Hand-over after the visit to a mobile rehabilitation service that builds its own arm exoskeletons and takes them to patients' homes.

They need a powered forearm rotation module for the left arm: a trough that holds the forearm, with a hand grip at its end that turns the palm up and down. They want 25 a year at about €1,500 each.

**The patient.** Forearms are up to 90 mm wide and hands up to 80 mm across the palm. Stiff arms must be laid in from above; the therapist can then slide the hand forward. Travel is 160°: 90° palm-down and 70° palm-up from thumb-up. If the controller fails, the grip may go no more than 5° past either end.

**Loads.** 2.5 kg in the hand; 50 N on the grip down, up or along the arm; 2 N m rated, 2.5 N m peak, 60°/s. In a spasm the drive must give way below 6 N m. With power off, the therapist turns the grip by hand. The angle must be known at switch-on without moving the patient.

**Size.** At most 160 mm wide, 260 mm long, 140 mm high and 1.2 kg.

**Fits to.** Their link ends in a saddle 30 mm wide, hollowed to suit us, with two M5 threads 19 mm apart along the arm. It reaches 5 mm past the front bolt. They want at least 30 mm of length setting. Straps are 19 mm webbing. Their hand cuff buttons into two 10 mm holes, 75° apart, over the back of the hand. Their control box gives 12 V, 10 W and RS-485 through an M8 A-coded four-pole plug.

**Use.** Indoors, in 30-minute sessions, wiped with disinfectant and never sprayed. Skin-side surfaces stay below 43 °C in a 25 °C room. Drive and electronics must be reachable with hex keys while the module stays on its link.

We are a small-series precision workshop. There is no money for moulds or dies, and one fitter builds each module at the bench.

## Design

## What the hand asks of the joint

2.5 kg is 24.5 N, so 2 N m holds it up to 81 mm off the turning axis. The 50 N push sets the bearings, and its friction adds to the motor's work.

The hand fills the axis, so no shaft, motor or bearing can lie there. The joint has to run round the hand. A 100 mm bore takes the hand. A 102 mm trough leaves 6 mm each side of a 90 mm forearm for padding.

Positions below count from the hand end, and angles from the trough's floor.

## A half shell on half a circle of rollers

The forearm lies in an open half-pipe. At its hand end turns a half shell of 110 mm outside diameter, closed by one hoop 20 mm wide that carries the grip. The hand slides in from the elbow side.

| Choice | Sized at the brief's limits | Result |
|---|---|---|
| Ring bearing, 110 mm bore | Thin-section: hundreds of the €1,500; standard 110 × 140 × 16 mm: about 0.5 kg | Rejected on price or mass |
| Shell sliding in the trough | 50 N × 0.055 m × 0.3 = 0.83 N m friction | Gearbox would need 0.45 N m at peak, more than the supply allows it |
| Rollers on fixed pins | 50 N × 0.2 × 1.5/3.25 × 0.055 m = 0.25 N m | Chosen |
| 22 mm motor in a 26 mm wall | 154 mm wide; about 0.2 kg more plastic and 0.1 kg more motor | About 1.3 kg, over the limit |
| 16 mm motor in a 20 mm wall | 142 mm wide | Chosen |

A loose roller cage would travel about 75° with the shell and leave its seat, so the pins are fixed. There are twelve stations, 10° apart, in two rows. Three stations have short rollers to clear the pinion and the hold-down.

## Keeping the hoop down and in line

Half a cradle cannot resist a lift. A brass keeper therefore hooks under a lip inside a track in the hoop, with 0.25 mm of lift. Its worst pull is a 50 N lift during a spasm. The drive's tooth force then adds 53 N upward, and 63 N sideways that climbs the roller at 55°: 50 + 53 + 63 × tan 35° = 147 N. Spread along the tongue, that gives 147 × 2 / (21 × 1.2²/6) = 58 MPa in the brass, and 147 × 2.2 / (21 × 1.9²/6) = 26 MPa in the hoop's nylon lip; the pull may gather at one end, which a test must show.

A push along the arm is shared by a small ball bearing at the shell's end on one side and acetal shoes in the track on the other. Both sit nearly level with the axis, so the push hardly tilts the shell. The shoes' friction is 25 N × 0.055 m × 0.2 = 0.28 N m. The track's ends are the hard stops, 3° past the travel.

Part of the teeth and track stands open above the rim, on the outside. Where they and the shell run down into the holder, the 7 mm between shell and seat would draw a finger in. A guard on that rim leaves 0.6 mm along the whole shell. It is screwed on after the cylinder, which the keeper makes come in aslant, across the guard's place. At the other rim the cage leaves 3 mm outside the teeth.

## A drive hidden in the wall

Behind the seat the wall holds 1.8 mm of plastic, 0.6 mm of air, the 16 mm motor, 0.6 mm of heat filler and a 1 mm cover. That makes 20 mm.

A 13-tooth pinion drives a band cut from a 108-tooth wheel, module 1, so the ratio is 8.31. A stock 26-tooth gear on the motor turns a 30-tooth one on the pinion shaft, which has its own two ball bearings. I assume 77% efficiency from gearbox to grip and 0.3 N m for a push down or along the arm:

- rated: (2 + 0.3) / 8.31 / 0.77 × 26/30 = 0.31 N m
- peak: (2.5 + 0.3) / 8.31 / 0.77 × 26/30 = 0.38 N m
- speed: 60°/s × 8.31 × 30/26 = 96 rpm

The brushed gear motor (103:1, 12 V, 0.75 A) gives 0.45 N m at 110 rpm. With an equal pair of gears, 2.5 N m under a 50 N lift would ask 0.49 N m of it, even with the keeper well greased. The larger gear leaves 1.1 mm of plastic between its room and the trough.

## Giving way before the patient does

A slip clutch sits on the pinion shaft. Disc springs press with 590 N. The gear slips on the lining at a mean radius of 4.8 mm, and on the springs' side at about 3.1 mm: 590 N × 7.9 mm × 0.11 ≈ 0.5 N m, or 4.2 N m at the grip. A tooth then carries 0.5 / 0.0065 = 77 N, which is 77 / (7 × 1 × 0.4) = 27 MPa in the nylon band.

A five-turn potentiometer sits on the pinion's side of the clutch. Stop to stop is 166° × 8.31 / 360 = 3.8 turns, so the angle is absolute and survives a slip.

## Pieces and processes

At 25 a year no mould pays, so the large shapes are sintered. Metal is used where gears and hooks need accuracy.

| Piece | Count | Material | Process and what it asks |
|---|---|---|---|
| Holder | 1 | PA12 | Laser-sintered on end for true arcs; pin and dowel seats reamed |
| Cylinder with grip | 1 | PA12 | Laser-sintered on end; 0.4 mm of play along the axis in the track |
| Cage | 1 | PA12 | Laser-sintered; pin holes reamed in a jig |
| Rim guard | 1 | PA12 | Laser-sintered; 0.6 mm from the shell |
| Rollers | 18 long, 6 short | Acetal | Turned |
| Keeper | 1 | Brass C360 | Milled, drilled and tapped |
| Guide shoes | 3 | Acetal | Laser-cut; the sheet faces slide |
| Drive frame | 1 | Aluminium 6061-T6 | Bearing seats reamed in line, then milled |
| Pinion shaft | 1 | Stainless 303 | Turned, hobbed, hexagon milled |
| Clutch hub | 1 | Stainless 303 | Turned, threaded, broached |
| Cover | 1 | Aluminium 3003-H14 | Laser-cut flat, rolled, painted |
| Driver board | 1 | FR4 | Etched and populated |

The motor, stock gears, bearings, springs, potentiometer, coupling, socket, pins and screws are bought.

## Heat, board and leads

The gear motor loses 3.8 W at its full 0.45 N m, and an estimated 2 W on average over a session. Gap filler leads it into the cover: 186 cm² at 10 W/m²K gives an 11 K rise. A 50 °C cut-out on the motor shuts the bridge.

The board lies across the floor from the motor. Motor and sensor leads cross in a tunnel between two floor holes. No cable crosses the turning joint. Two comparators on the board stop the motor just outside the travel without the controller. There is no brake, so a relay on the board shorts the motor's leads whenever the bridge is off, to slow a held weight that sinks. The bridge waits until the relay has opened.

## Building and servicing

1. Fit inserts, thrust bearings and socket in the holder.
2. Load the cage with rollers, shoes and pins, and screw it into the seat.
3. Hook the keeper into the track, fit its shoe, and lower the cylinder.
4. Build the drive on its frame at the bench, and set the clutch.
5. Fit the drive from below on three equal shims, which set gear backlash and keeper lift together. Screw the keeper to it, then the guard to the rim.
6. Fit board, leads, filler and cover.

The cover is cut out around a solid strip about 35 mm wide, so it comes off with the 30 mm saddle in place. The filler must be renewed each time.

## Check against the brief

- **Envelope:** met; 142 × 228 × 126 mm, without the plug of the control box's lead.
- **Mass:** estimated 1.0 kg; to be weighed.
- **Forearm:** met; 102 mm trough, open above.
- **Hand:** to be tested. At the edge of an 80 mm palm there is 19.5 mm between bar and bore. Larger hands will lie over the grip rather than close on it. This stays open until the service says whether that will do; if not, the grip must become thinner or sit lower in the hoop.
- **Travel:** met; 160°, with stops 3° beyond.
- **2.5 kg and 50 N:** to be tested. Beside the teeth the hoop bears on a land only 1.4 mm wide, which may wear.
- **2 N m:** to be tested. At the 0.72 A set for the supply the motor gives 0.45 × 0.72/0.75 = 0.432 N m, of which the assumed friction asks 0.31. Under a 50 N lift the keeper may add (50 + 97 × 3.35/4.2) N × 0.2 × 0.053 m = 1.35 N m, which asks (2 + 1.35) / 8.31 / 0.77 × 26/30 = 0.45 N m, so this too hangs on the keeper's test below.
- **2.5 N m:** to be tested under a 50 N lift; without one it asks 0.38 of the 0.432 N m. A 50 N lift slides on the keeper, and the teeth, which must overcome that friction too, add up to 97 × 4/4.2 = 92 N: at a friction of 0.2 that is 142 N × 0.2 × 0.053 m = 1.5 N m, which asks (2.5 + 1.5) / 8.31 / 0.77 × 26/30 = 0.54 N m, more than the motor gives. With the greased keeper at 0.1, its friction is (50 + 97 × 3.15/4.2) N × 0.1 × 0.053 m = 0.65 N m, and the motor must give (2.5 + 0.65) / 8.31 / 0.77 × 26/30 = 0.427 N m. The clutch then carries up to 0.427 × 30/26 = 0.49 of its 0.5 N m. Both are too close to trust, so a test must show the keeper's friction below 0.1 and the full 2.5 N m under that lift without slip.
- **60°/s:** met; 110 rpm gives 69°/s.
- **Spasm below 6 N m:** 4.2 N m plus friction; to be tested. Under a 50 N lift it is not met at a friction of 0.2: the keeper can add 147 N × 0.2 × 0.053 m = 1.6 N m and the rollers 63 N / sin 55° × 0.2 × 1.5/3.25 × 0.055 m = 0.4 N m, which makes 6.2 N m before the teeth's own losses. With the greased keeper at 0.1 it is 5.4 N m, so the drive may be released only if the keeper's test shows that friction and the slip under this lift stays below 6 N m.
- **Turning by hand, power off:** to be tested, through gearbox or clutch and against the shorted motor. A held weight can still sink; the test must also show that the relay slows it enough.
- **Angle at switch-on:** met.
- **Supply:** to be tested. With the current limit set to 0.72 A, 0.72 A × 12 V plus 1.1 W for the electronics and 0.15 W for the relay's coil is 9.9 W. The board's full 0.78 A would take it over 10 W.
- **Link:** met; four holes give three positions over 38 mm.
- **Straps and plug:** met; 20 × 4 mm slots, M8 socket.
- **Cuff:** to be tested. Two open 10 mm holes lie 75° apart, from the middle of the hand's back to the thumb's side; the service must say whether its cuff sits well there. But one of them turns down past the rim guard and the roller cage with 0.6 mm of room, and the other reaches the guard at full palm-up, so both buttons must end flush with the shell. A fingertip in an empty hole could be caught at the guard, so the cuff must be buttoned in before the drive runs. That rule can be forgotten: the holes also need plugs for use without the cuff, which are not in the model yet.
- **Below 43 °C:** not met. The trough is estimated at 40 °C in an average session, but a motor just under its cut-out's 50 °C can hold it above 43 °C. A test must show how warm the motor may get, and a cut-out that opens lower must be picked from it; it may interrupt hard sessions.
- **Wiping:** to be tested. Exposed pins and screws are stainless, but nothing is sealed.
- **Service on the link:** met, with hex keys; in the foremost position the saddle clears the cover by 1 mm.
- **€1,500:** not costed. Sintering, turned rollers, stock gears and a brushed motor serve it, but parts and bench hours must be priced before release.

Two more weak spots remain. At full palm-down the shell's long edge comes down level with the rim opposite the guard, 7 mm inside the seat. It can nip a finger laid over that rim with up to 4.2 N m / 0.055 m = 76 N, so a test must show that this does no harm. The motor's sizes must be checked against the one ordered.

## A warm trough

The lower cut-out is not yet in the model that follows. It protects the patient's skin, so it holds up the release.

design.py (build123d, millimetres) builds the pieces and their assembly, and ends with product, the parts list, where each made piece names the folder of its shop programs. Its other words: bodies: what moves as one, the first standing still; joins: how the copies of a body hold; joints: a tree, each at 0 in the pose drawn; flexible: thin and springy; couples: gears, screws, belts and cables; cables: drawn only; order: each copy with the way it comes from, and how far; show: about six seconds of the product at work; stands: false if it is held, hung or bolted down; mounted: what a wall, door or bench holds; part_of: the larger machine; carries: the load of its use; yearly: how many are made in a year; spec: the ratings, loads, sizes and flows of such a product; drives: what moves each axis; tools: tool points with their payload; tolerances: datums, sizes and fits that matter, by piece. Part 1 of 2:

FILE: design.py
"""Forearm rotation module of an arm exoskeleton, for a left arm.

A half-pipe holder carries the forearm. In a seat at its hand end a half shell with a hoop and a grip
turns on rollers, driven by a gear motor inside the holder's wall. As drawn the grip lies level and the palm faces down;
at 90 degrees the grip stands upright, thumb up, and from there the palm turns upward.

The axis runs along y from the hand end. Angles round it count from the trough's floor, positive toward +x.
"""

import math

from build123d import *


# Holder
HOLDER_R = 71
TROUGH_R = 51
HOLDER_L = 228
RIM_FILLET = 4
HOOP_Y = 63  # middle of the seat, the hoop and the grip
SEAT_R = 62
SEAT_L = 94
MOTOR_SLOT_X = (-66, -36)  # takes the cage's key
MOTOR_RECESS_R = 65
MOTOR_RECESS_A = (-35, -29)  # ends at the wall that guards the pinion; a motor of this torque needs the full wall behind the seat
MOTOR_RECESS_W = 19
STRAP_YS = (138, 196)
STRAP_DROP = 7
STRAP_SLOT = (20, 4)
FLOOR_HOLE_Y = 157
FLOOR_HOLE_PITCH = 19
FLOOR_HOLES = 4
FLOOR_HOLE_D = 5.5  # for ISO 4762 M5 into the next link
FLOOR_CBORE_D = 10
FLOOR_CBORE_DEPTH = 7
KEEL_A = 14.5  # each side of the floor holes the wall is solid: a seat 35 wide for the link

# Cylinder
CYLINDER_R = 55
BORE_R = 50
CYLINDER_L = 92
HOOP_W = 20
GRIP_D = 21
BOLT_HOLE_D = 10
BOLT_HOLE_AS = (105, 180, 255)
BRIDGE_R = 50.5  # lip, teeth and the floor that keeps the skin off the keeper run on across the first bolt hole
NEUTRAL = 90  # thumb up
TRAVEL = 160  # 90 degrees of pronation and 70 of supination
OVERRUN = 3  # past each end of the travel, to the hard stops
TAB = (52, 5.5, 8)  # keeps a corner of the shell on its thrust bearing with the grip level: inner radius, angle, width
PLAY = 0.25  # round printed faces
ROOM = 0.4  # round what passes into a printed pocket

# Track: a slot with a lip in the cylinder's outside, in which the keeper and the guide shoes lie covered
TRACK_Y = HOOP_Y - 5
TRACK_W = 4.4
TRACK_R = 51.4
LIP_R = 53.1
LIP_W = 2.2
LIP_Y = (TRACK_Y + TRACK_W / 2, TRACK_Y + TRACK_W / 2 + LIP_W)

# Gearing
MODULE = 1
PRESSURE_ANGLE = 20
RING_TEETH = 108  # of the whole wheel
BAND_TEETH = (-3, 51)  # first and last, counted from the one at the pinion
BAND_Y = (63.5, 71.6)
BAND_BACKLASH = 0.15
PINION_TEETH = 13
PINION_Y = (64, 71)
PINION_BACKLASH = 0.05
SHIFT = 0.3  # plus on the pinion, minus on the band
DRIVE_A = -20  # behind the motor recess's end wall; the shaft passes under two rollers
DRIVE_R = MODULE * (RING_TEETH + PINION_TEETH) / 2
PINION_R = MODULE * (PINION_TEETH / 2 + 1 + SHIFT)
GEAR_MODULE = 0.5  # a pair of stock gears between motor and clutch
MOTOR_TEETH, CLUTCH_TEETH = 26, 30  # with an equal pair the motor is too weak for 2.5 N m under a lifted grip
GEAR_W = 4
GEAR_BACKLASH = 0.05
GEAR_HUB = (9, 5)  # diameter, length
GEAR_R = GEAR_MODULE * (CLUTCH_TEETH / 2 + 1)  # of the larger one
GEAR_CENTRES = GEAR_MODULE * (MOTOR_TEETH + CLUTCH_TEETH) / 2

# Roller bearing
ROLLER_D = 6.5
ROLLER_L = 32
SHORT_ROLLER_L = 20  # beside the keeper and the pinion
ROLLER_BORE = 3.1
ROLLER_CHAMFER = 0.4
ROLLER_SPAN = 74  # over both rows
ROLLER_PITCH = 10
ROLLER_STATIONS = 12
ROLLER_R = CYLINDER_R + ROLLER_D / 2
ROLLER_END_PLAY = 0.3
PIN_D = 3  # ISO 2338
PIN_L = 40
SHORT_PIN_L = 28
PIN_HOLE_D = 3.03  # reamed; the pin is bonded at its outer end
PIN_SINK = 1
CAGE_R = 55.6
CAGE_L = 85
CAGE_A = 67
CAGE_RAMP = (62, 58.6)  # leads the shell onto the rollers: angle at its start, radius at the cage's end
CAGE_BAR_R = 57.5
CAGE_BAR_A = 63
CAGE_POCKET_W = 7.5
CAGE_WEB_A = (-30, 0)  # the full-height webs beside the drive's window
CAGE_KEY_A = (-62, -39)
CAGE_KEY_H = 1.5
CAGE_ARM = (58, 65.5, -88)  # rises in the motor slot, fills it against fingers and stays 3 clear of the teeth: radii, angle
CAGE_SCREW_AS = (10, 50)
CAGE_SCREW_R = 55.9

# Keeper and guide shoes
KEEPER_A = (-27, -1)
KEEPER_X = (-7, 20)  # of its foot, from the pinion's axis
KEEPER_FOOT_R = 55.4
KEEPER_L = 5.5
KEEPER_WEB = 2
KEEPER_TONGUE = 2
KEEPER_LIFT = 0.25  # by which the hoop can leave the rollers, and the teeth their mesh
KEEPER_RAMP = (1.5, 0.5)  # at each end of its head, which passes under the first bolt hole: angle, drop
KEEPER_SCREW_XS = (11.4, 16.8)
KEEPER_THREAD_DEPTH = 6.5
SHOE_T = 2
SHOE_R = (TRACK_R + PLAY, 61)
SHOE_A = 6.5  # each way
SHOE_CORNER = 0.5
SHOE_HOLES = ((-3.5, 58.3), (3.5, 58.3))  # across, and from the main axis
SHOE_HOLE_D = 2.2
RIM_SHOE_A = -79.5
SHOE_PIN = (2, 10, 2.03)  # ISO 2338: diameter, length, reamed hole
SHOE_SLIP = 0.1
TRACK_A = (RIM_SHOE_A - SHOE_A - OVERRUN, KEEPER_A[1] + TRAVEL + OVERRUN)  # its ends are the hard stops

# Thrust bearings: one in each shoulder, level with the axis and opposite the rim shoes, so that a push on the grip tilts nothing
THRUST_BEARING = (3, 7, 3)  # 683: bore, outside, width
THRUST_RACE_D = (4.3, 4.7)
THRUST_X = 52.4
THRUST_DROP = 3.6
THRUST_BOSS = (4.2, 0.3)  # touches the inner ring only: diameter, height
THRUST_PIN_L = 16

# Rim guard: closes the gap between shell and seat, where the shell and its teeth run down into the holder
GUARD_X = (CAGE_R, HOLDER_R)
GUARD_T = 3
GUARD_FILLET = 1
GUARD_SCREW_YS = (24, HOOP_Y, 102)

# Drive frame: x across, z toward the main axis, both from the pinion's axis
FRAME_BOTTOM = -5.3
RAIL_TOP = -2.3
RAIL_X = (8.8, 20)
LUG_Y = (72, 75.5)
LUG_W = 11
LUG_TOP = 4.8
EAR_X = -10
EAR_Y = (105, 112.5)
WALL_Y = (127.5, 130.5)  # carries the rear bearing and the motor, and runs on across the rail, which takes their torque
WALL_X = -22.5
WALL_TOP = 6.6
POST_Y = (146, 148)  # carries the potentiometer
FRAME_FILLET = 2.2
FRAME_SCREWS = ((14.4, 68), (14.4, 136), (-6.6, 109))  # three feet, all on the holder
SHIM = (3, 6, 1)  # DIN 988, alike under all feet: their thickness sets the backlash and the keeper's lift together
SHIM_SINK = 0.5  # keeps a shim in its place
DOWELS = ((14.4, 73), (14.4, 143))  # the front one places the frame, the rear one clocks it in a slot
DOWEL_D = 2.5  # ISO 2338
DOWEL_HOLE_D = 2.48  # press fit in the frame
DOWEL_SEAT_D = 2.55  # reamed in the holder
DOWEL_SLOT = (4, 2.8)
DOWEL_L = 8
BEARING_D = 8  # MF84 in front and MF83 behind
BEARING_W = 3
BEARING_FLANGE = (9.2, 0.6)
BEARING_RACE_D = (5.2, 5.6)
BEARING_SHIELD = (6.6, 0.2)  # lies under the rings' faces: diameter, depth
BEARING_SEAT_D = 7.99  # light press fit, both reamed in one pass
BEARING_YS = (LUG_Y[0] - BEARING_FLANGE[1], WALL_Y[1] + BEARING_FLANGE[1])  # of the flanges' faces
LEAD_IN = 0.3
PAD_Z = RAIL_TOP + SHIM[2] - SHIM_SINK  # the holder's face over the frame
FOOT_BOSS_R = 55.8
FOOT_BOSS_X = -1.3  # upright, so that the cage comes down past it

# Pinion shaft
SHAFT_D = 4
JOURNAL_D = 3
SHAFT_SLIP = 0.01
SHOULDER_D = 5.2
HEX_FLATS = 3.45  # drives the clutch's hub
HEX_SLIP = 0.05

# Slip clutch: it runs in the steel gears' grease; the springs press the gear onto the lining with 590 N, and it slips at 0.5 N m
HUB_D = 6  # M6 x 0.5 at its tip
HUB_PITCH = 0.5
HUB_TIP = 0.3  # stands out of the nut
HUB_THREAD_L = 4.5
HUB_FLANGE = (13, 1.2)
HUB_GAP = 0.3  # to the frame's wall
LINING = (6.2, 12.5, 1)  # clear of the motor gear's tips
CLUTCH_GEAR_BORE = 6.04
CLUTCH_WASHER = (6.05, 12, 0.5)  # DIN 988
DISC = (12.5, 6.2, 0.7, 1)  # DIN 2093 A: outside, bore, thickness, free height
DISC_SQUEEZE = 0.2
CLUTCH_NUT = (10, 3)  # ISO 4035: across flats, height
FLANGE_Y = WALL_Y[0] - HUB_GAP - HUB_FLANGE[1]
GEAR_Y = FLANGE_Y - LINING[2] - GEAR_W
DISCS_Y = GEAR_Y - CLUTCH_WASHER[2] - DISC[3] + DISC_SQUEEZE
CLUTCH_NUT_Y = DISCS_Y - DISC[3] + DISC_SQUEEZE - CLUTCH_NUT[1]
HUB_Y = (CLUTCH_NUT_Y - HUB_TIP, BEARING_YS[1] - BEARING_W)

MOTOR_D = 16
GEARBOX_L = 28
CAN_L = 40
ENCODER_D = 13
ENCODER_L = 8.5
PILOT_D = 8
PILOT_H = 2
PILOT_SLIP = 0.03
MOTOR_PCD = 13
MOTOR_SCREW_TURN = 30
MOTOR_THREAD_DEPTH = 4
MOTOR_SHAFT_D = 4
MOTOR_SHAFT_L = 13.5
MOTOR_SHAFT_IN = 7
MOTOR_FLAT = 1.5  # from the axis
MOTOR_FLAT_L = 9
SET_SCREW_L = 3
MOTOR_RISE = 3  # degrees, of the line from the pinion's axis to the motor's
MOTOR_AIR = 0.6  # between the motor and the trough's wall
MOTOR_X = -GEAR_CENTRES * math.cos(math.radians(MOTOR_RISE))
MOTOR_Z = GEAR_CENTRES * math.sin(math.radians(MOTOR_RISE))
MOTOR_A = DRIVE_A + math.degrees(math.atan2(MOTOR_X, DRIVE_R - MOTOR_Z))
MOTOR_Y = WALL_Y[1]
HEAT_PAD = (8, 62)  # leads the motor's heat into the cover, across whatever gap the mesh shims leave
CUT_OUT = (4, 15, 7)
CUT_OUT_Y = 182
CUT_OUT_SADDLE = 0.6  # its bed of thermal adhesive

# Angle sensor: it turns with the pinion, behind the clutch, 3.8 of its 5 turns from stop to stop
COUPLING = (8, 10, 3.5)  # diameter, length, depth of each bore
COUPLING_Y = BEARING_YS[1] + SHIM[2]
COUPLING_SCREW_L = 3
POT = (10.5, 18)  # diameter, length
POT_BUSH = (6, 5, 6.2)  # M6 x 0.75: diameter, length, hole
POT_PINS = (1, 3, 2.5)  # diameter, length, pitch
POT_NUT = (8, 2)
SHAFT_Y = (PINION_Y[0], COUPLING_Y + COUPLING[2])

# Driver board and socket
BOARD_A = 53
BOARD_R = 58
BOARD_Y = 188
BOARD = (28, 68, 1.6)
BOARD_CORNER = 1.5
BOARD_HOLE_D = 3.2
BOARD_SCREWS = ((-9.8, 19), (9.8, -29.8))
BOARD_RESTS = ((11, 28), (-11, -15))
POST_D = 7.5
REST_D = 4
PLUG_Z = 3.8  # middle of the plugs, from the board's underside
INLET_PLUG_X = 6.5
MOTOR_PLUG_Y = -8
SENSOR_PLUG_Y = -20.5
TRIMMERS = ((-4, -30), (2, -30))
TRIMMER_HOLE_D = 4
SOCKET_A = 56  # beside the link
SOCKET_Y = 121
SOCKET_R = 77  # on a boss, which leaves 9 behind the solder cups
SOCKET_PANEL = 2.5
SOCKET_HOLE_D = 10.2
SOCKET_BOSS_D = 19
SOCKET_WAY_R = (53, 67)  # from the socket to the bay
SOCKET_THREAD = (10, 12)  # M10 x 0.75: diameter, length
SOCKET_FLANGE = (13, 3)
SOCKET_MATE = (8, 7)  # M8 A-coded, IEC 61076-2-104: thread, depth
SOCKET_CORE_D = 5.4
SOCKET_CONTACTS = (1.75, 1.4, 3)  # circle's radius, diameter, solder cup's length
SOCKET_NUT = (12, 2.5)

# Bays in the holder's wall, and their cover, which is the motor's heat sink
BAY_R = 53.5
BAY_A = (24, 68)
BAY_Y = (139, 223)
LANE = (5.9, 210)  # beside the motor, for sensors and leads: half width, end
TUNNEL_R = (61, 66)  # for the leads and their plugs, between two floor holes
TUNNEL_W = 9.4
TUNNEL_Y = FLOOR_HOLE_Y + 2.5 * FLOOR_HOLE_PITCH
COVER_T = 1
COVER_R = HOLDER_R - COVER_T
COVER_PATCHES = ((MOTOR_RECESS_A[1], 40, 42, 102), (-41.5, 40, 102, 151), (-41.5, -KEEL_A, 151, 220), (KEEL_A, 76, 135, 225.5))  # angles and stations
COVER_CORNER = 3
COVER_SCREWS = ((-18, 47), (35, 47), (18, 102), (19, 150), (72, 141), (72, 219), (19, 219), (-19, 215))
VENT = (12, 1.6)
VENT_AS = (31, 59)  # air for the board
VENT_Y = 183
VENT_PITCH = 4
VENTS = 9

# Fasteners
M2, M2_5, M3 = 2, 2.5, 3
M2_CLEAR, M2_5_CLEAR, M3_CLEAR = 2.4, 2.9, 3.4
M3_CSK = 6.72  # ISO 10642
INSERT_D, INSERT_L = 4, 4
INSERT_HOLE_DEPTH = 6
THROUGH = 200

SEAT_Y = (HOOP_Y - SEAT_L / 2, HOOP_Y + SEAT_L / 2)
CAGE_Y = (HOOP_Y - CAGE_L / 2, HOOP_Y + CAGE_L / 2)
SIDES = (-1, 1)  # hand side and elbow side of the hoop
STATIONS = [ROLLER_PITCH * (k - (ROLLER_STATIONS - 1) / 2) for k in range(ROLLER_STATIONS)]
SHORT_ROLLERS = [(a, side) for side in SIDES for a in STATIONS if CAGE_WEB_A[0] < a < CAGE_WEB_A[1]]
LONG_ROLLERS = [(a, side) for side in SIDES for a in STATIONS if (a, side) not in SHORT_ROLLERS]
LOW = (Align.CENTER, Align.CENTER, Align.MIN)
HIGH = (Align.CENTER, Align.CENTER, Align.MAX)


def polar(r, angle):
    return r * math.sin(math.radians(angle)), -r * math.cos(math.radians(angle))


def across(y):
    return Plane.XZ.offset(-y)


def station(angle, r):
    """On the radius at that angle: x across, y along the axis, z toward the axis."""
    return Rot(0, -angle, 0) * Pos(0, 0, -r)


def inward(angle, r, y):
    return station(angle, r) * Pos(0, y, 0)


def outward(angle, r, y):
    return inward(angle, r, y) * Rot(180, 0, 0)


def lengthwise(x, y, z, way=1):
    """z along the main axis, toward the elbow or (way -1) the hand; x away from the main axis."""
    return Plane((x, y, z), x_dir=(0, 0, -1), z_dir=(0, way, 0)).location


DRIVE = station(DRIVE_A, DRIVE_R)
BOARD_PLACE = outward(BOARD_A, BOARD_R, BOARD_Y)
SOCKET_PLACE = outward(SOCKET_A, SOCKET_R, SOCKET_Y)
FRAME_SEATS = [DRIVE * Pos(x, y, RAIL_TOP + SHIM[2]) * Rot(180, 0, 0) for x, y in FRAME_SCREWS]
DOWEL_SEATS = [DRIVE * Pos(x, y, PAD_Z) for x, y in DOWELS]
GUARD_SEATS = [Pos((SEAT_R + HOLDER_R) / 2, y, 0) for y in GUARD_SCREW_YS]
KEEPER_SCREWS = [(x, TRACK_Y + KEEPER_L / 2) for x in KEEPER_SCREW_XS]
MOTOR_SCREWS = [(MOTOR_X + side * MOTOR_PCD / 2 * math.cos(math.radians(MOTOR_SCREW_TURN)),
                 MOTOR_Z + side * MOTOR_PCD / 2 * math.sin(math.radians(MOTOR_SCREW_TURN))) for side in SIDES]
THRUST_PLACES = [Pos(THRUST_X, HOOP_Y + side * ((CYLINDER_L + THRUST_BEARING[1]) / 2 + PLAY), -THRUST_DROP) * Rot(0, 90, 0) for side in SIDES]
SHOE_PIN_PLACES = [station(RIM_SHOE_A, r) * lengthwise(x, HOOP_Y - HOOP_W / 2 + PLAY, 0) for x, r in SHOE_HOLES]
TRIMMER_HOLES = [(BOARD_A + math.degrees(x / COVER_R), BOARD_Y - y) for x, y in TRIMMERS]
HOLDER_INSERTS = [*[inward(a, SEAT_R, HOOP_Y) for a in CAGE_SCREW_AS], *FRAME_SEATS,
                  *[BOARD_PLACE * Pos(x, y) for x, y in BOARD_SCREWS], *[outward(a, COVER_R, y) for a, y in COVER_SCREWS],
                  *GUARD_SEATS]


def sector(r0, r1, a0, a1):
    mid = (a0 + a1) / 2
    with BuildSketch() as ring:
        with BuildLine():
            ThreePointArc(polar(r0, a0), polar(r0, mid), polar(r0, a1))
            Line(polar(r0, a1), polar(r1, a1))
            ThreePointArc(polar(r1, a1), polar(r1, mid), polar(r1, a0))
            Line(polar(r1, a0), polar(r0, a0))
        make_face()
    return ring.sketch


def along(sketch, y0, y1, mode=Mode.ADD):
    """Extrudes a cross-section along the main axis."""
    return extrude(across(y0) * sketch, amount=y1 - y0, dir=(0, 1, 0), mode=mode)


def block(xs, ys, zs, place=Location(), mode=Mode.ADD):
    with Locations(place * Pos(*(sum(pair) / 2 for pair in (xs, ys, zs)))):
        Box(*(abs(b - a) for a, b in (xs, ys, zs)), mode=mode)


def about(middle, length):
    return middle - length / 2, middle + length / 2


def roomy(pair, gap=ROOM):
    return pair[0] - gap, pair[1] + gap


def half_tooth(module, teeth, shift, backlash, r):
    """Half the angle, in degrees, that an involute tooth fills at radius r."""
    alpha = math.radians(PRESSURE_ANGLE)
    base = module * teeth / 2 * math.cos(alpha)
    roll = math.acos(min(base / r, 1))
    thickness = module * (math.pi / 2 + 2 * shift * math.tan(alpha)) - backlash
    return math.degrees(thickness / (module * teeth) + math.tan(alpha) - alpha - math.tan(roll) + roll)


def flank(module, teeth, shift, backlash, middle, side):
    """Points on one flank of the tooth at that angle, from root to tip."""
    root, tip = module * (teeth / 2 - 1.25 + shift), module * (teeth / 2 + 1 + shift)
    radii = [root + (tip - root) * k / 5 for k in range(6)]
    return [polar(r, middle + side * half_tooth(module, teeth, shift, backlash, r)) for r in radii]


def band_gaps():
    """What the toothed band takes out of the cylinder."""
    teeth = [DRIVE_A + 360 * k / RING_TEETH for k in range(BAND_TEETH[0], BAND_TEETH[1] + 1)]
    falls = [flank(MODULE, RING_TEETH, -SHIFT, BAND_BACKLASH, a, 1)[::-1] for a in teeth[:-1]]
    rises = [flank(MODULE, RING_TEETH, -SHIFT, BAND_BACKLASH, a, -1) for a in teeth[1:]]
    clear = [polar(CYLINDER_R + 1, a) for a in (teeth[-1], (teeth[0] + teeth[-1]) / 2, teeth[0])]
    with BuildSketch() as gaps:
        with BuildLine():
            for fall, rise, then in zip(falls, rises, [fall[0] for fall in falls[1:]] + clear[:1]):
                Spline(fall)
                Line(fall[-1], rise[0])
                Spline(rise)
                Line(rise[-1], then)
            ThreePointArc(clear)
            Line(clear[-1], falls[0][0])
        make_face()
    return gaps.sketch


def gear_outline(module, count, shift, backlash):
    teeth = [90 + 360 * k / count for k in range(count)]
    rises = [flank(module, count, shift, backlash, a, -1) for a in teeth]
    falls = [flank(module, count, shift, backlash, a, 1)[::-1] for a in teeth]
    with BuildSketch() as wheel:
        with BuildLine():
            for a, rise, fall, then in zip(teeth, rises, falls, rises[1:] + rises[:1]):
                Spline(rise)
                ThreePointArc(rise[-1], polar(module * (count / 2 + 1 + shift), a), fall[0])
                Spline(fall)
                Line(fall[-1], then[0])
        make_face()
    return wheel.sketch


def cover_blank(gap, outside):
    """The cover's curved slab, grown all round by a gap."""
    turn = math.degrees(gap / HOLDER_R)
    with BuildPart() as slab:
        for a0, a1, y0, y1 in COVER_PATCHES:
            along(sector(COVER_R, outside, a0 - turn, a1 + turn), y0 - gap, y1 + gap)
        corners = [e for e in slab.edges().filter_by(GeomType.LINE) if abs(e.length - outside + COVER_R) < 1e-3]
        fillet(corners, COVER_CORNER)
    return slab.part


def drive_bay():
    """The room for the drive unit and the keeper, open to the outside."""
    under, inner = -MOTOR_D, RAIL_X[0] + ROOM
    channel = MOTOR_D / 2 + MOTOR_AIR
    with BuildPart() as room:
        block((-PINION_R - ROOM, KEEPER_X[1] + ROOM), (HOOP_Y - MOTOR_RECESS_W / 2, PINION_Y[0]), (under, PINION_R), DRIVE)
        block((-PINION_R - ROOM, inner), (PINION_Y[0], LUG_Y[0]), (under, PINION_R), DRIVE)
        block((-LUG_W / 2 - ROOM, inner), (LUG_Y[0], EAR_Y[0] - ROOM), (under, PINION_R), DRIVE)
        block((-SHAFT_D / 2 - ROOM, inner), roomy(EAR_Y), (under, SHAFT_D / 2 + ROOM), DRIVE)
        block((EAR_X - ROOM, 0), (EAR_Y[0] - FRAME_FILLET, EAR_Y[1] + ROOM), (under, PAD_Z), DRIVE)
        block((RAIL_X[0], RAIL_X[1] + ROOM), (PINION_Y[0], POST_Y[1] + ROOM), (under, PAD_Z), DRIVE)
        block((MOTOR_X - channel - ROOM, inner), (EAR_Y[1] + ROOM, WALL_Y[1] + ROOM), (under, WALL_TOP + MOTOR_AIR), DRIVE)
        block(roomy(RAIL_X), roomy(WALL_Y), (under, WALL_TOP + MOTOR_AIR), DRIVE)
        with Locations(*[DRIVE * lengthwise(x, GEAR_Y + GEAR_W / 2, z) for x, z in ((0, 0), (MOTOR_X, MOTOR_Z))]):
            Cylinder(GEAR_R + ROOM, GEAR_W + 2 * MOTOR_AIR)
        with Locations(DRIVE * lengthwise(MOTOR_X, MOTOR_Y, MOTOR_Z)):
            Cylinder(channel, LANE[1] - MOTOR_Y, align=LOW)
        block((MOTOR_X - channel, 0), (MOTOR_Y, LANE[1]), (under, MOTOR_Z), DRIVE)
        block((MOTOR_X, LANE[0]), (MOTOR_Y, LANE[1]), (under, LANE[0]), DRIVE)
        block((0, inner), (MOTOR_Y, POST_Y[1] + ROOM), (under, LANE[0]), DRIVE)
    return room.part


def board_bay():
    """The room for the board, with the ways of its leads."""
    flats = SOCKET_NUT[0] + ROOM
    with BuildPart() as room:
        along(sector(BAY_R, HOLDER_R + 1, *BAY_A), *BAY_Y)
        with Locations(*[BOARD_PLACE * Pos(x, y) for x, y in BOARD_SCREWS]):
            Cylinder(POST_D / 2, BOARD_R - TROUGH_R, align=HIGH, mode=Mode.SUBTRACT)
        with Locations(*[BOARD_PLACE * Pos(x, y) for x, y in BOARD_RESTS]):
            Cylinder(REST_D / 2, BOARD_R - TROUGH_R, align=HIGH, mode=Mode.SUBTRACT)
        along(sector(*TUNNEL_R, DRIVE_A, BAY_A[0] + 1), *about(TUNNEL_Y, TUNNEL_W))
        block(about(0, flats), (SOCKET_Y, BAY_Y[0] + 1), [-r for r in SOCKET_WAY_R], station(SOCKET_A, 0))
        with BuildSketch(Plane(outward(SOCKET_A, SOCKET_WAY_R[0], SOCKET_Y))):  # keeps the socket's nut from turning
            RegularPolygon(flats / 2, 6, major_radius=False, rotation=30)
        extrude(amount=SOCKET_R - SOCKET_PANEL - SOCKET_WAY_R[0])
        with Locations(SOCKET_PLACE):
            Cylinder(SOCKET_HOLE_D / 2, 2 * SOCKET_PANEL, align=HIGH)
    return room.part


def foot_bosses():
    """Rise from the seat's floor, over two of the drive frame's feet."""
    with BuildPart() as bosses:
        block(RAIL_X, (PINION_Y[0], LUG_Y[1]), (PAD_Z, MOTOR_D), DRIVE)
        block((EAR_X, 0), (CAGE_Y[1] + ROOM, SEAT_Y[1]), (PAD_Z, MOTOR_D), DRIVE)
        along(sector(FOOT_BOSS_R, COVER_R, -90, 90), 0, HOLDER_L, Mode.INTERSECT)
        block((FOOT_BOSS_X, HOLDER_R), (0, HOLDER_L), about(0, THROUGH), mode=Mode.SUBTRACT)
    return bosses.part


def thrust_pocket():
    """For a bearing that stands on z = 0, with the rim toward -x and the seat toward +y or -y."""
    d, width = THRUST_BEARING[1:]
    boss_d, boss_h = THRUST_BOSS
    with BuildPart() as pocket:
        block((-d, d / 2 + ROOM), about(0, d + 2 * ROOM), roomy((0, width), boss_h))
        with Locations((0, 0, width / 2)):
            Cylinder(boss_d / 2, THROUGH, mode=Mode.SUBTRACT)
            Cylinder(boss_d / 2, width + 2 * SHOE_SLIP)
        block((-d, 0), about(0, boss_d), roomy((0, width), SHOE_SLIP))
        Cylinder(PIN_HOLE_D / 2, HOLDER_R - TROUGH_R, align=LOW)
    return pocket.part


def make_holder():
    with BuildPart() as holder:
        along(sector(TROUGH_R, HOLDER_R, -90, 90), 0, HOLDER_L)
        fillet(holder.edges().filter_by(Axis.X), RIM_FILLET)
        along(sector(TROUGH_R - 1, SEAT_R, -95, 95), *SEAT_Y, Mode.SUBTRACT)
        block(MOTOR_SLOT_X, about(HOOP_Y, HOOP_W), about(0, THROUGH), mode=Mode.SUBTRACT)
        along(sector(MOTOR_RECESS_R, HOLDER_R + 1, *MOTOR_RECESS_A), *about(HOOP_Y, MOTOR_RECESS_W), Mode.SUBTRACT)
        with BuildSketch(Plane.YZ):
            with Locations(*[(y, -STRAP_DROP) for y in STRAP_YS]):
                SlotOverall(*STRAP_SLOT)
        extrude(amount=THROUGH / 2, both=True, mode=Mode.SUBTRACT)
        with Locations(*[inward(0, TROUGH_R - 1, FLOOR_HOLE_Y + k * FLOOR_HOLE_PITCH) for k in range(FLOOR_HOLES)]):
            CounterBoreHole(FLOOR_HOLE_D / 2, FLOOR_CBORE_D / 2, FLOOR_CBORE_DEPTH + 1)

        # Bosses, bays, the cover's seat and the thrust bearings' pockets
        add(foot_bosses())
        with Locations(SOCKET_PLACE):
            Cylinder(SOCKET_BOSS_D / 2, SOCKET_R - SEAT_R, align=HIGH)
        add(drive_bay(), mode=Mode.SUBTRACT)
        add(board_bay(), mode=Mode.SUBTRACT)
        add(cover_blank(ROOM, HOLDER_R + 1), mode=Mode.SUBTRACT)
        pocket = thrust_pocket()
        with Locations(*THRUST_PLACES):
            add(pocket, mode=Mode.SUBTRACT)

        # Heat-set inserts, and the seats of the drive frame's shims and dowels
        with Locations(*[place * Pos(0, 0, ROOM) for place in HOLDER_INSERTS]):
            Cylinder(INSERT_D / 2, INSERT_HOLE_DEPTH + ROOM, align=HIGH, mode=Mode.SUBTRACT)
        with Locations(*FRAME_SEATS):
            Cylinder(SHIM[1] / 2 + SHOE_SLIP, SHIM[2], align=LOW, mode=Mode.SUBTRACT)
        with Locations(FRAME_SEATS[2]):
            Cylinder(INSERT_D / 2, INSERT_HOLE_DEPTH + 1, align=HIGH, mode=Mode.SUBTRACT)  # this boss is too low for a blind hole
        with Locations(DOWEL_SEATS[0]):
            Cylinder(DOWEL_SEAT_D / 2, MOTOR_D, align=LOW, mode=Mode.SUBTRACT)
        with BuildSketch(Plane(DOWEL_SEATS[1])):
            SlotOverall(*DOWEL_SLOT, rotation=90)
        extrude(amount=INSERT_HOLE_DEPTH, mode=Mode.SUBTRACT)
    return holder.part


def grip_bar():
    with BuildPart() as grip:
        with Locations((0, HOOP_Y, 0)):
            Cylinder(GRIP_D / 2, 2 * CYLINDER_R, rotation=(0, 90, 0))
            Cylinder(BORE_R + PLAY, CYLINDER_L, rotation=(90, 0, 0), mode=Mode.INTERSECT)
    return grip.part


def bolt_holes():
    """Three radial holes in the shell; the track's lip and the teeth bridge the first."""
    past = (90, BOLT_HOLE_AS[0] + 15)
    with BuildPart() as holes:
        with Locations(*[outward(a, BORE_R - 1, HOOP_Y) for a in BOLT_HOLE_AS]):
            Cylinder(BOLT_HOLE_D / 2, CYLINDER_R - BORE_R + 2, align=LOW)
        along(sector(BRIDGE_R, HOLDER_R, *past), LIP_Y[0], BAND_Y[1], Mode.SUBTRACT)
    return holes.part


def lower_half():
    """What is taken from the tube: all below the axis but the hoop and the thrust tabs."""
    ends = about(HOOP_Y, CYLINDER_L)
    with BuildPart() as half:
        for ys in ((ends[0] - 1, HOOP_Y - HOOP_W / 2), (HOOP_Y + HOOP_W / 2, ends[1] + 1)):
            along(sector(BORE_R - 1, CYLINDER_R + 1, -90, 90), *ys)
        for ys in ((ends[0] - 1, ends[0] + TAB[2]), (ends[1] - TAB[2], ends[1] + 1)):
            along(sector(TAB[0], HOLDER_R, 90 - TAB[1], 90 + TAB[1]), *ys, Mode.SUBTRACT)
    return half.part


def make_cylinder():
    with BuildPart() as cylinder:
        with Locations((0, HOOP_Y, 0)):
            Cylinder(CYLINDER_R, CYLINDER_L, rotation=(90, 0, 0))
            Cylinder(BORE_R, CYLINDER_L, rotation=(90, 0, 0), mode=Mode.SUBTRACT)
        add(lower_half(), mode=Mode.SUBTRACT)
        add(grip_bar())
        add(bolt_holes(), mode=Mode.SUBTRACT)

        # Track and sunk teeth, without which the smooth hoop is neither held nor driven
        along(sector(TRACK_R, CYLINDER_R + 1, *TRACK_A), *about(TRACK_Y, TRACK_W), Mode.SUBTRACT)
        along(sector(TRACK_R, LIP_R, KEEPER_A[0] - 2 * OVERRUN, TRACK_A[1]), *LIP_Y, Mode.SUBTRACT)
        along(band_gaps(), *BAND_Y, Mode.SUBTRACT)
    return cylinder.part


def roller_place(angle, side):
    """At a roller's outer end, z toward the hoop."""
    return station(angle, ROLLER_R) * lengthwise(0, HOOP_Y + side * ROLLER_SPAN / 2, 0, -side)


def pin_place(angle, side):
    return station(angle, ROLLER_R) * lengthwise(0, HOOP_Y + side * (CAGE_L / 2 - PIN_SINK), 0, -side)


def pocket_y(side, length):
    return about(HOOP_Y + side * (ROLLER_SPAN - length) / 2, length + 2 * ROLLER_END_PLAY)


PIN_HOLES = [*[(a, side, CAGE_L / 2) for a, side in LONG_ROLLERS], *[(a, side, PIN_SINK + SHORT_PIN_L + 1) for a, side in SHORT_ROLLERS]]


def make_cage():
    radial = (DRIVE_R - HOLDER_R, DRIVE_R - BORE_R)
    key = about(HOOP_Y, HOOP_W - 2 * PLAY)
    with BuildPart() as cage:
        along(sector(CAGE_R, SEAT_R, -CAGE_A, CAGE_A), *CAGE_Y)
        with BuildSketch(across(CAGE_Y[1])):
            Polygon(polar(CAGE_R, CAGE_RAMP[0]), polar(CAGE_RAMP[1], CAGE_A), polar(CAGE_RAMP[1], CAGE_A + 1), polar(BORE_R, CAGE_A), align=None)
            mirror(about=Plane.YZ)
        extrude(amount=CAGE_L, dir=(0, -1, 0), mode=Mode.SUBTRACT)
        for side in SIDES:  # the bars lie lower than the rings
            along(sector(BORE_R, CAGE_BAR_R, -CAGE_BAR_A, CAGE_BAR_A), *pocket_y(side, SHORT_ROLLER_L), Mode.SUBTRACT)
            for arc in ((-CAGE_BAR_A, CAGE_WEB_A[0]), (CAGE_WEB_A[1], CAGE_BAR_A)):
                along(sector(BORE_R, CAGE_BAR_R, *arc), *pocket_y(side, ROLLER_L), Mode.SUBTRACT)
        for rollers, length in ((LONG_ROLLERS, ROLLER_L), (SHORT_ROLLERS, SHORT_ROLLER_L)):
            for a, side in rollers:
                block(about(0, CAGE_POCKET_W), pocket_y(side, length), radial, station(a, DRIVE_R), Mode.SUBTRACT)

        # Key for the motor slot, and the arm with the rim shoes' slot
        along(sector(ROLLER_R + ROLLER_D / 2 + ROOM, SEAT_R + CAGE_KEY_H, *CAGE_KEY_A), *key)
        along(sector(*CAGE_ARM, CAGE_KEY_A[0]), *key)
        along(sector(CAGE_R, SEAT_R, CAGE_ARM[2], -CAGE_A), key[0], HOOP_Y)
        block(about(0, 2 * (polar(SHOE_R[1], SHOE_A)[0] + PLAY)), about(TRACK_Y, 2 * (SHOE_T + SHOE_SLIP)), (-SHOE_R[1] - PLAY, 0),
              station(RIM_SHOE_A, 0), Mode.SUBTRACT)

        # Window for keeper, pinion and bearing lug, and the shaft's way
        block((-PINION_R - ROOM, KEEPER_X[1] + ROOM), (HOOP_Y - MOTOR_RECESS_W / 2, LUG_Y[1] + ROOM), radial, DRIVE, Mode.SUBTRACT)
        block(about(0, SHAFT_D + 2 * ROOM), (LUG_Y[1], SEAT_Y[1]), (radial[0], SHAFT_D / 2 + ROOM), DRIVE, Mode.SUBTRACT)
        block(about(0, CAGE_POCKET_W), pocket_y(1, SHORT_ROLLER_L), radial, DRIVE, Mode.SUBTRACT)

        # Pins and screws
        for a, side, depth in PIN_HOLES:
            with Locations(pin_place(a, side) * Pos(0, 0, -PIN_SINK)):
                Cylinder(PIN_HOLE_D / 2, depth, align=LOW, mode=Mode.SUBTRACT)
        with Locations(*SHOE_PIN_PLACES):
            Cylinder(SHOE_PIN[2] / 2, HOOP_W, align=LOW, mode=Mode.SUBTRACT)
        with Locations(*[inward(a, CAGE_SCREW_R, HOOP_Y) for a in CAGE_SCREW_AS]):
            CounterSinkHole(M3_CLEAR / 2, M3_CSK / 2, SEAT_R - BORE_R, 90)
            Cylinder(M3_CSK / 2, 1, align=LOW, mode=Mode.SUBTRACT)
    return cage.part


def sleeve(length):
    with BuildPart() as roller:
        Cylinder(ROLLER_D / 2, length, align=LOW)
        chamfer(roller.edges().filter_by(GeomType.CIRCLE), ROLLER_CHAMFER)
        Hole(ROLLER_BORE / 2)
    return roller.part


def make_roller():
    return sleeve(ROLLER_L)


def make_short_roller():
    return sleeve(SHORT_ROLLER_L)


KEEPER_ARC = (KEEPER_A[0] - DRIVE_A, KEEPER_A[1] - DRIVE_A)
KEEPER_SOLE = DRIVE_R - RAIL_TOP
TONGUE_R = (TRACK_R + PLAY, LIP_R - KEEPER_LIFT)


def keeper_outline():
    """The head's ends are radial, the foot's upright."""
    knees = [polar(min(x / math.sin(math.radians(a)), KEEPER_SOLE), a) for x, a in zip(KEEPER_X, KEEPER_ARC)]
    noses = [polar(TONGUE_R[0] + KEEPER_RAMP[1], a) for a in KEEPER_ARC]
    heads = [polar(TONGUE_R[0], a - side * KEEPER_RAMP[0]) for a, side in zip(KEEPER_ARC, SIDES)]
    with BuildSketch() as outline:
        with BuildLine():
            ThreePointArc(heads[0], polar(TONGUE_R[0], 0), heads[1])
            Polyline(heads[1], noses[1], knees[1], (KEEPER_X[1], -KEEPER_SOLE), (KEEPER_X[0], -KEEPER_SOLE), knees[0], noses[0], heads[0])
        make_face()
    return outline.sketch


def make_keeper():
    """Hooks under the track's lip and is the stop for supination. The main axis is y, and its back lies at y = 0"""
    with BuildPart() as keeper:
        along(keeper_outline(), 0, KEEPER_L)
        along(sector(BORE_R, KEEPER_FOOT_R, -45, 45), KEEPER_WEB + KEEPER_TONGUE, KEEPER_L, Mode.SUBTRACT)
        along(sector(TONGUE_R[1], KEEPER_FOOT_R, -45, 45), KEEPER_WEB, KEEPER_L, Mode.SUBTRACT)
        with Locations(*[(x, KEEPER_L / 2, -KEEPER_SOLE) for x in KEEPER_SCREW_XS]):
            Cylinder(M2_5 / 2, KEEPER_THREAD_DEPTH, align=LOW, mode=Mode.SUBTRACT)
        with Locations(*[lengthwise(x, 0, -r) for x, r in SHOE_HOLES]):
            Cylinder(M2 / 2, KEEPER_L, align=LOW, mode=Mode.SUBTRACT)
    return keeper.part


def make_guide_shoe():
    """Runs in the track and takes thrust: two at the rim, and one that fills the track beside the keeper. The main axis is z"""
    with BuildPart() as shoe:
        with BuildSketch() as outline:
            add(sector(*SHOE_R, -SHOE_A, SHOE_A))
            fillet(outline.vertices(), SHOE_CORNER)
            with Locations(*[(x, -r) for x, r in SHOE_HOLES]):
                Circle(SHOE_HOLE_D / 2, mode=Mode.SUBTRACT)
        extrude(amount=SHOE_T)
    return shoe.part


def frame_corners():
    """The drive frame's plan: a rail, with a plate in front and two arms behind."""
    (inner, outer), lug = RAIL_X, -LUG_W / 2
    return [(inner, TRACK_Y), (outer, TRACK_Y), (outer, POST_Y[1]), (lug, POST_Y[1]), (lug, POST_Y[0]), (inner, POST_Y[0]),
            (inner, WALL_Y[1]), (WALL_X, WALL_Y[1]), (WALL_X, WALL_Y[0]), (inner, WALL_Y[0]), (inner, EAR_Y[1]), (EAR_X, EAR_Y[1]),
            (EAR_X, EAR_Y[0]), (lug, EAR_Y[0]), (lug, LUG_Y[0]), (inner, LUG_Y[0])]


def frame_outline():
    with BuildSketch() as plan:
        Polygon(*frame_corners(), align=None)
        nooks = [v for v in plan.vertices() if (abs(v.X - RAIL_X[0]) < 1e-3 and v.Y > HOOP_Y) or math.dist((v.X, v.Y), (-LUG_W / 2, EAR_Y[0])) < 1e-3]
        fillet(nooks, FRAME_FILLET)
    return plan.sketch


def make_drive_frame():
    """Holds keeper, pinion, motor and potentiometer in one piece"""
    with BuildPart() as frame:
        extrude(Plane.XY.offset(FRAME_BOTTOM) * frame_outline(), amount=RAIL_TOP - FRAME_BOTTOM, dir=(0, 0, 1))
        for ys in (LUG_Y, POST_Y):
            block(about(0, LUG_W), ys, (RAIL_TOP, LUG_TOP))
        block((WALL_X, RAIL_X[1]), WALL_Y, (RAIL_TOP, WALL_TOP))
        with Locations(lengthwise(0, LUG_Y[0], 0)):
            Cylinder(BEARING_SEAT_D / 2, WALL_Y[1] - LUG_Y[0], align=LOW, mode=Mode.SUBTRACT)
        for d, places in ((PILOT_D + PILOT_SLIP, [(MOTOR_X, MOTOR_Z)]), (M2_CLEAR, MOTOR_SCREWS)):
            with Locations(*[lengthwise(x, WALL_Y[0], z) for x, z in places]):
                Cylinder(d / 2, WALL_Y[1] - WALL_Y[0], align=LOW, mode=Mode.SUBTRACT)
        with Locations(lengthwise(0, POST_Y[0], 0)):
            Cylinder(POT_BUSH[2] / 2, POST_Y[1] - POST_Y[0], align=LOW, mode=Mode.SUBTRACT)
        for d, places in ((M3_CLEAR, FRAME_SCREWS), (M2_5_CLEAR, KEEPER_SCREWS), (DOWEL_HOLE_D, DOWELS)):
            with Locations(*[(x, y, RAIL_TOP) for x, y in places]):
                Hole(d / 2, RAIL_TOP - FRAME_BOTTOM)
    return frame.part


def make_pinion_shaft():
    """The pinion's face is at z = 0, the tail for the coupling at the far end"""
    with BuildPart() as shaft:
        for d, y0, y1 in ((SHOULDER_D, PINION_Y[1], BEARING_YS[0]), (SHAFT_D - SHAFT_SLIP, BEARING_YS[0], HUB_Y[0]), (JOURNAL_D - SHAFT_SLIP, HUB_Y[1], SHAFT_Y[1])):
            with Locations((0, 0, y0 - SHAFT_Y[0])):
                Cylinder(d / 2, y1 - y0, align=LOW)
        with BuildSketch(Plane.XY.offset(HUB_Y[0] - SHAFT_Y[0])):
            RegularPolygon(HEX_FLATS / 2, 6, major_radius=False)
        extrude(amount=HUB_Y[1] - HUB_Y[0])
        extrude(gear_outline(MODULE, PINION_TEETH, SHIFT, PINION_BACKLASH), amount=PINION_Y[1] - PINION_Y[0], dir=(0, 0, 1))
        chamfer(shaft.edges().group_by(Axis.Z)[-1], LEAD_IN)
    return shaft.part


def make_clutch_hub():
    """Its threaded tip is at z = 0"""
    with BuildPart() as hub:
        Cylinder(HUB_D / 2, HUB_Y[1] - HUB_Y[0], align=LOW)
        chamfer(hub.edges().group_by(Axis.Z)[0], LEAD_IN)
        with Locations((0, 0, FLANGE_Y - HUB_Y[0])):
            Cylinder(HUB_FLANGE[0] / 2, HUB_FLANGE[1], align=LOW)
        with BuildSketch():
            RegularPolygon((HEX_FLATS + HEX_SLIP) / 2, 6, major_radius=False)
        extrude(amount=HUB_Y[1] - HUB_Y[0], mode=Mode.SUBTRACT)
    return hub.part


def make_cover():
    """Closes both bays, flush with the holder, and comes off with the link bolted on"""
    with BuildPart() as cover:
        add(cover_blank(0, HOLDER_R))
        for d, places in ((M3_CLEAR, COVER_SCREWS), (TRIMMER_HOLE_D, TRIMMER_HOLES)):
            with Locations(*[outward(a, HOLDER_R, y) for a, y in places]):
                Hole(d / 2, 2 * COVER_T)
        with BuildSketch(*[Plane(outward(a, SEAT_R, VENT_Y)) for a in VENT_AS]):
            with GridLocations(0, VENT_PITCH, 1, VENTS):
                SlotOverall(*VENT)
        extrude(amount=THROUGH, mode=Mode.SUBTRACT)
    return cover.part


def make_rim_guard():
    """Lies on the rim, and is screwed on after the cylinder, which comes in across its place"""
    with BuildPart() as guard:
        block(GUARD_X, SEAT_Y, (0, GUARD_T))
        fillet(guard.edges().group_by(Axis.Z)[-1], GUARD_FILLET)
        with Locations(*[place * Pos(0, 0, GUARD_T) for place in GUARD_SEATS]):
            Hole(M3_CLEAR / 2, GUARD_T)
    return guard.part


def make_driver_board():
    """H-bridge, motor relay, current sensing, limit comparators, controller and RS-485"""
    with BuildPart() as board:
        with BuildSketch():
            RectangleRounded(*BOARD[:2], BOARD_CORNER)
            with Locations(*BOARD_SCREWS):
                Circle(BOARD_HOLE_D / 2, mode=Mode.SUBTRACT)
        extrude(amount=BOARD[2])
    return board.part


# Bought parts


def make_gearbox():
    with BuildPart() as gearbox:
        Cylinder(MOTOR_D / 2, GEARBOX_L, align=HIGH)
        chamfer(gearbox.edges().filter_by(GeomType.CIRCLE), LEAD_IN)
        Cylinder(PILOT_D / 2, PILOT_H, align=LOW)
        Cylinder(MOTOR_SHAFT_D / 2 + 0.03, 2 * MOTOR_SHAFT_IN, mode=Mode.SUBTRACT)
        with GridLocations(0, MOTOR_PCD, 1, 2):
            Cylinder(M2 / 2, MOTOR_THREAD_DEPTH, align=HIGH, mode=Mode.SUBTRACT)
    return gearbox.part


def make_motor():
    with BuildPart() as motor:
        with Locations((0, 0, -GEARBOX_L)):
            Cylinder(MOTOR_D / 2, CAN_L, align=HIGH)
        chamfer(motor.edges().filter_by(GeomType.CIRCLE), LEAD_IN)
    return motor.part


def make_encoder():
    with BuildPart() as encoder:
        with Locations((0, 0, -GEARBOX_L - CAN_L)):
            Cylinder(ENCODER_D / 2, ENCODER_L, align=HIGH)
        fillet(encoder.edges().group_by(Axis.Z)[0], 1)
    return encoder.part


def make_motor_shaft():
    with BuildPart() as shaft:
        with Locations((0, 0, -MOTOR_SHAFT_IN)):
            Cylinder(MOTOR_SHAFT_D / 2, MOTOR_SHAFT_IN + MOTOR_SHAFT_L, align=LOW)
        chamfer(shaft.edges().group_by(Axis.Z)[-1], LEAD_IN)
        block((MOTOR_FLAT, MOTOR_SHAFT_D), about(0, MOTOR_SHAFT_D), (MOTOR_SHAFT_L - MOTOR_FLAT_L, MOTOR_SHAFT_L), mode=Mode.SUBTRACT)
    return shaft.part


def tube(bore, d, length, align=LOW):
    with BuildPart() as ring:
        Cylinder(d / 2, length, align=align)
        Hole(bore / 2)
    return ring.part


def rod(d, length):
    with BuildPart() as pin:
        Cylinder(d / 2, length, align=LOW)
        chamfer(pin.edges().filter_by(GeomType.CIRCLE), d / 10)
    return pin.part


def nut(d, flats, height):
    with BuildPart() as hexagon:
        with BuildSketch():
            RegularPolygon(flats / 2, 6, major_radius=False)
            Circle(d / 2, mode=Mode.SUBTRACT)
        extrude(amount=height)
    return hexagon.part


def cap_screw(d, length, head_d, key):
    with BuildPart() as screw:
        Cylinder(head_d / 2, d, align=LOW)
        chamfer(screw.edges().group_by(Axis.Z)[-1], d / 12)
        Cylinder(d / 2, length, align=HIGH)
        with BuildSketch(Plane.XY.offset(d)):
            RegularPolygon(key / 2, 6, major_radius=False)
        extrude(amount=-d * 0.55, mode=Mode.SUBTRACT)
    return screw.part


def countersunk_screw(length):
    with BuildPart() as screw:
        Cone(M3 / 2, M3_CSK / 2, (M3_CSK - M3) / 2, align=HIGH)
        Cylinder(M3 / 2, length, align=HIGH)
        with BuildSketch():
            RegularPolygon(1, 6, major_radius=False)
        extrude(amount=-1.3, mode=Mode.SUBTRACT)
    return screw.part


def button_screw(d, length):
    head_d, head_h = {M2_5: (4.7, 1.4), M3: (5.7, 1.65)}[d]  # ISO 7380
    with BuildPart() as screw:
        Cylinder(head_d / 2, head_h, align=LOW)
        fillet(screw.edges().group_by(Axis.Z)[-1], head_h - 0.25)
        Cylinder(d / 2, length, align=HIGH)
        with BuildSketch(Plane.XY.offset(head_h)):
            RegularPolygon((d - 1) / 2, 6, major_radius=False)
        extrude(amount=-d / 3, mode=Mode.SUBTRACT)
    return screw.part


def set_screw(d, length):
    with BuildPart() as screw:
        Cylinder(d / 2, length, align=HIGH)
        chamfer(screw.edges().group_by(Axis.Z)[0], d * 0.12)
        with BuildSketch():
            RegularPolygon(d / 4, 6, major_radius=False)
        extrude(amount=-1.2, mode=Mode.SUBTRACT)
    return screw.part


def make_flanged_ring():
    """A flanged ball bearing's outer ring with its shields; the flange's face is at z = 0."""
    with BuildPart() as ring:
        Cylinder(BEARING_D / 2, BEARING_W, align=LOW)
        chamfer(ring.edges().group_by(Axis.Z)[-1], LEAD_IN)
        Cylinder(BEARING_FLANGE[0] / 2, BEARING_FLANGE[1], align=LOW)
        Hole(BEARING_RACE_D[1] / 2)
        with Locations((0, 0, 0), (0, 0, BEARING_W)):
            Cylinder(BEARING_SHIELD[0] / 2, 2 * BEARING_SHIELD[1], mode=Mode.SUBTRACT)
    return ring.part


def make_clutch_gear():
    with BuildPart() as gear:
        extrude(gear_outline(GEAR_MODULE, CLUTCH_TEETH, 0, GEAR_BACKLASH), amount=GEAR_W, dir=(0, 0, 1))
        Hole(CLUTCH_GEAR_BORE / 2)
    return gear.part


def make_motor_gear():
    with BuildPart() as gear:
        extrude(gear_outline(GEAR_MODULE, MOTOR_TEETH, 0, GEAR_BACKLASH), amount=GEAR_W, dir=(0, 0, 1))
        Cylinder(GEAR_HUB[0] / 2, GEAR_W + GEAR_HUB[1], align=LOW)
        Hole((MOTOR_SHAFT_D + SHAFT_SLIP) / 2)
        with Locations(Plane.YZ * Pos(0, SET_SCREW_Z)):
            Cylinder(M3 / 2, GEAR_HUB[0], align=LOW, mode=Mode.SUBTRACT)
    return gear.part


def make_disc_spring():
    """Drawn unloaded, the outer edge on z = 0."""
    outside, bore, thickness, height = DISC
    with BuildPart() as disc:
        with BuildSketch(Plane.XZ):
            Polygon((outside / 2, 0), (outside / 2, thickness), (bore / 2, height), (bore / 2, height - thickness), align=None)
        revolve(axis=Axis.Z)
    return disc.part


def make_coupling():
    d, length, depth = COUPLING
    with BuildPart() as coupling:
        Cylinder(d / 2, length, align=LOW)
        with Locations((0, 0, 0), (0, 0, length)):
            Cylinder(JOURNAL_D / 2, 2 * (depth + ROOM), mode=Mode.SUBTRACT)
        with Locations(*[Plane.YZ * Pos(0, z) for z in COUPLING_SCREW_ZS]):
            Cylinder(M2 / 2, d, align=LOW, mode=Mode.SUBTRACT)
    return coupling.part


def make_potentiometer():
    """Its face is at z = 0, the bush toward +z."""
    with BuildPart() as pot:
        Cylinder(POT[0] / 2, POT[1], align=HIGH)
        Cylinder(POT_BUSH[0] / 2, POT_BUSH[1], align=LOW)
        Cylinder(JOURNAL_D / 2 + 0.03, POT_BUSH[1], align=LOW, mode=Mode.SUBTRACT)
        with Locations((0, 0, -POT[1])):
            with GridLocations(0, POT_PINS[2], 1, 3):
                Cylinder(POT_PINS[0] / 2, POT_PINS[1], align=HIGH)
    return pot.part


def make_cut_out():
    """Lies against the motor, whose axis is y."""
    with BuildPart() as switch:
        start = MOTOR_D / 2 - CUT_OUT_SADDLE
        block((start, start + CUT_OUT[0]), about(0, CUT_OUT[1]), about(0, CUT_OUT[2]))
        Cylinder(MOTOR_D / 2, THROUGH, rotation=(90, 0, 0), mode=Mode.SUBTRACT)
    return switch.part

def make_thermal_pad():
    """Laid in the cover as a bead of gap filler, and drawn as it cures against the motor."""
    width, length = HEAT_PAD
    motor_r = math.hypot(MOTOR_X, DRIVE_R - MOTOR_Z)
    with BuildPart() as pad:
        along(sector(motor_r, COVER_R, *about(0, math.degrees(width / COVER_R))), *about(0, length))
        with Locations((0, 0, -motor_r)):
            Cylinder(MOTOR_D / 2, THROUGH, rotation=(90, 0, 0), mode=Mode.SUBTRACT)
    return pad.part


def make_socket_shell():
    with BuildPart() as shell:
        Cylinder(SOCKET_FLANGE[0] / 2, SOCKET_FLANGE[1], align=LOW)
        chamfer(shell.edges().group_by(Axis.Z)[-1], LEAD_IN)
        Cylinder(SOCKET_THREAD[0] / 2, SOCKET_THREAD[1], align=HIGH)
        Hole(SOCKET_MATE[0] / 2)
    return shell.part


def make_socket_core():
    circle, contact_d, cup = SOCKET_CONTACTS
    length = SOCKET_THREAD[1] + SOCKET_FLANGE[1]
    with BuildPart() as core:
        with Locations((0, 0, -SOCKET_THREAD[1])):
            Cylinder(SOCKET_MATE[0] / 2, length - SOCKET_MATE[1], align=LOW)
            Cylinder(SOCKET_CORE_D / 2, length, align=LOW)
            with PolarLocations(circle, 4, 45):
                Cylinder(contact_d / 2, cup, align=HIGH)
        with Locations((0, 0, SOCKET_FLANGE[1])):
            with PolarLocations(circle, 4, 45):
                Cylinder(0.5, SOCKET_MATE[1], align=HIGH, mode=Mode.SUBTRACT)
    return core.part


SET_SCREW_Z = GEAR_W + M3 / 2 + LEAD_IN
COUPLING_SCREW_ZS = (COUPLING[2] / 2, COUPLING[1] - COUPLING[2] / 2)
POT_SHAFT_Y = COUPLING_Y + COUPLING[1] - COUPLING[2]
AXIS = Pos(0, 0, HOLDER_R)
UNIT = AXIS * DRIVE
MOTOR_PLACE = UNIT * lengthwise(MOTOR_X, MOTOR_Y, MOTOR_Z, -1)
MOTOR_CASE = MOTOR_PLACE * Rot(0, 0, MOTOR_SCREW_TURN)
MOTOR_GEAR_PLACE = UNIT * lengthwise(MOTOR_X, GEAR_Y + GEAR_W, MOTOR_Z, -1)
CLUTCH_GEAR_TURN = 90 + MOTOR_RISE - ((90 - MOTOR_RISE) * MOTOR_TEETH - 180) / CLUTCH_TEETH  # sets its gaps to the motor gear's teeth
COVER_SCREW_PLACES = [outward(a, HOLDER_R, y) for a, y in COVER_SCREWS]
CAGE_SCREW_PLACES = [inward(a, CAGE_SCREW_R, HOOP_Y) for a in CAGE_SCREW_AS]
SHOE_PLACES = [station(a, 0) * across(y).location for a, y in ((DRIVE_A, TRACK_Y), (RIM_SHOE_A, TRACK_Y), (RIM_SHOE_A, TRACK_Y + SHOE_T))]
FLIP = Rot(180, 0, 0)


def on_shaft(y, way=1):
    return UNIT * lengthwise(0, y, 0, way)


if __name__ == "__main__":
    roller, short_roller, shoe = make_roller(), make_short_roller(), make_guide_shoe()
    pin, short_pin, thrust_pin, shoe_pin = rod(PIN_D, PIN_L), rod(PIN_D, SHORT_PIN_L), rod(PIN_D, THRUST_PIN_L), rod(*SHOE_PIN[:2])
    thrust_outer, thrust_inner = tube(THRUST_RACE_D[1], *THRUST_BEARING[1:]), tube(THRUST_BEARING[0], THRUST_RACE_D[0], THRUST_BEARING[2])
    insert, shim, dowel, disc = tube(M3, INSERT_D, INSERT_L, HIGH), tube(*SHIM), rod(DOWEL_D, DOWEL_L), make_disc_spring()
    m2x6, m3x6, sunk_m3x10 = cap_screw(M2, 6, 3.8, 1.5), cap_screw(M3, 6, 5.5, 2.5), countersunk_screw(10)
    button_m2_5x8, button_m3x6, button_m3x8 = button_screw(M2_5, 8), button_screw(M3, 6), button_screw(M3, 8)
    coupling_screw = set_screw(M2, COUPLING_SCREW_L)
    assembly = Compound(children=[
        AXIS * make_holder(),  # Holder-1
        AXIS * make_cylinder(),  # Cylinder-1
        AXIS * make_cage(),  # Cage-1
        *[AXIS * roller_place(*at) * roller for at in LONG_ROLLERS],  # Roller
        *[AXIS * roller_place(*at) * short_roller for at in SHORT_ROLLERS],  # Short roller
        *[AXIS * pin_place(*at) * pin for at in LONG_ROLLERS],  # Roller pin
        *[AXIS * pin_place(*at) * short_pin for at in SHORT_ROLLERS],  # Short roller pin
        *[AXIS * place * sunk_m3x10 for place in CAGE_SCREW_PLACES],  # Cage screw
        AXIS * inward(DRIVE_A, 0, TRACK_Y) * make_keeper(),  # Keeper-1
        *[UNIT * Pos(x, y, FRAME_BOTTOM) * FLIP * button_m2_5x8 for x, y in KEEPER_SCREWS],  # Keeper screw, thread lock
        *[AXIS * place * shoe for place in SHOE_PLACES],  # Guide shoe
        *[AXIS * SHOE_PLACES[0] * Pos(x, -r, SHOE_T) * m2x6 for x, r in SHOE_HOLES],  # Shoe screw
        *[AXIS * place * shoe_pin for place in SHOE_PIN_PLACES],  # Shoe pin
        *[AXIS * place * thrust_outer for place in THRUST_PLACES],  # Thrust bearing outer ring
        *[AXIS * place * thrust_inner for place in THRUST_PLACES],  # Thrust bearing inner ring
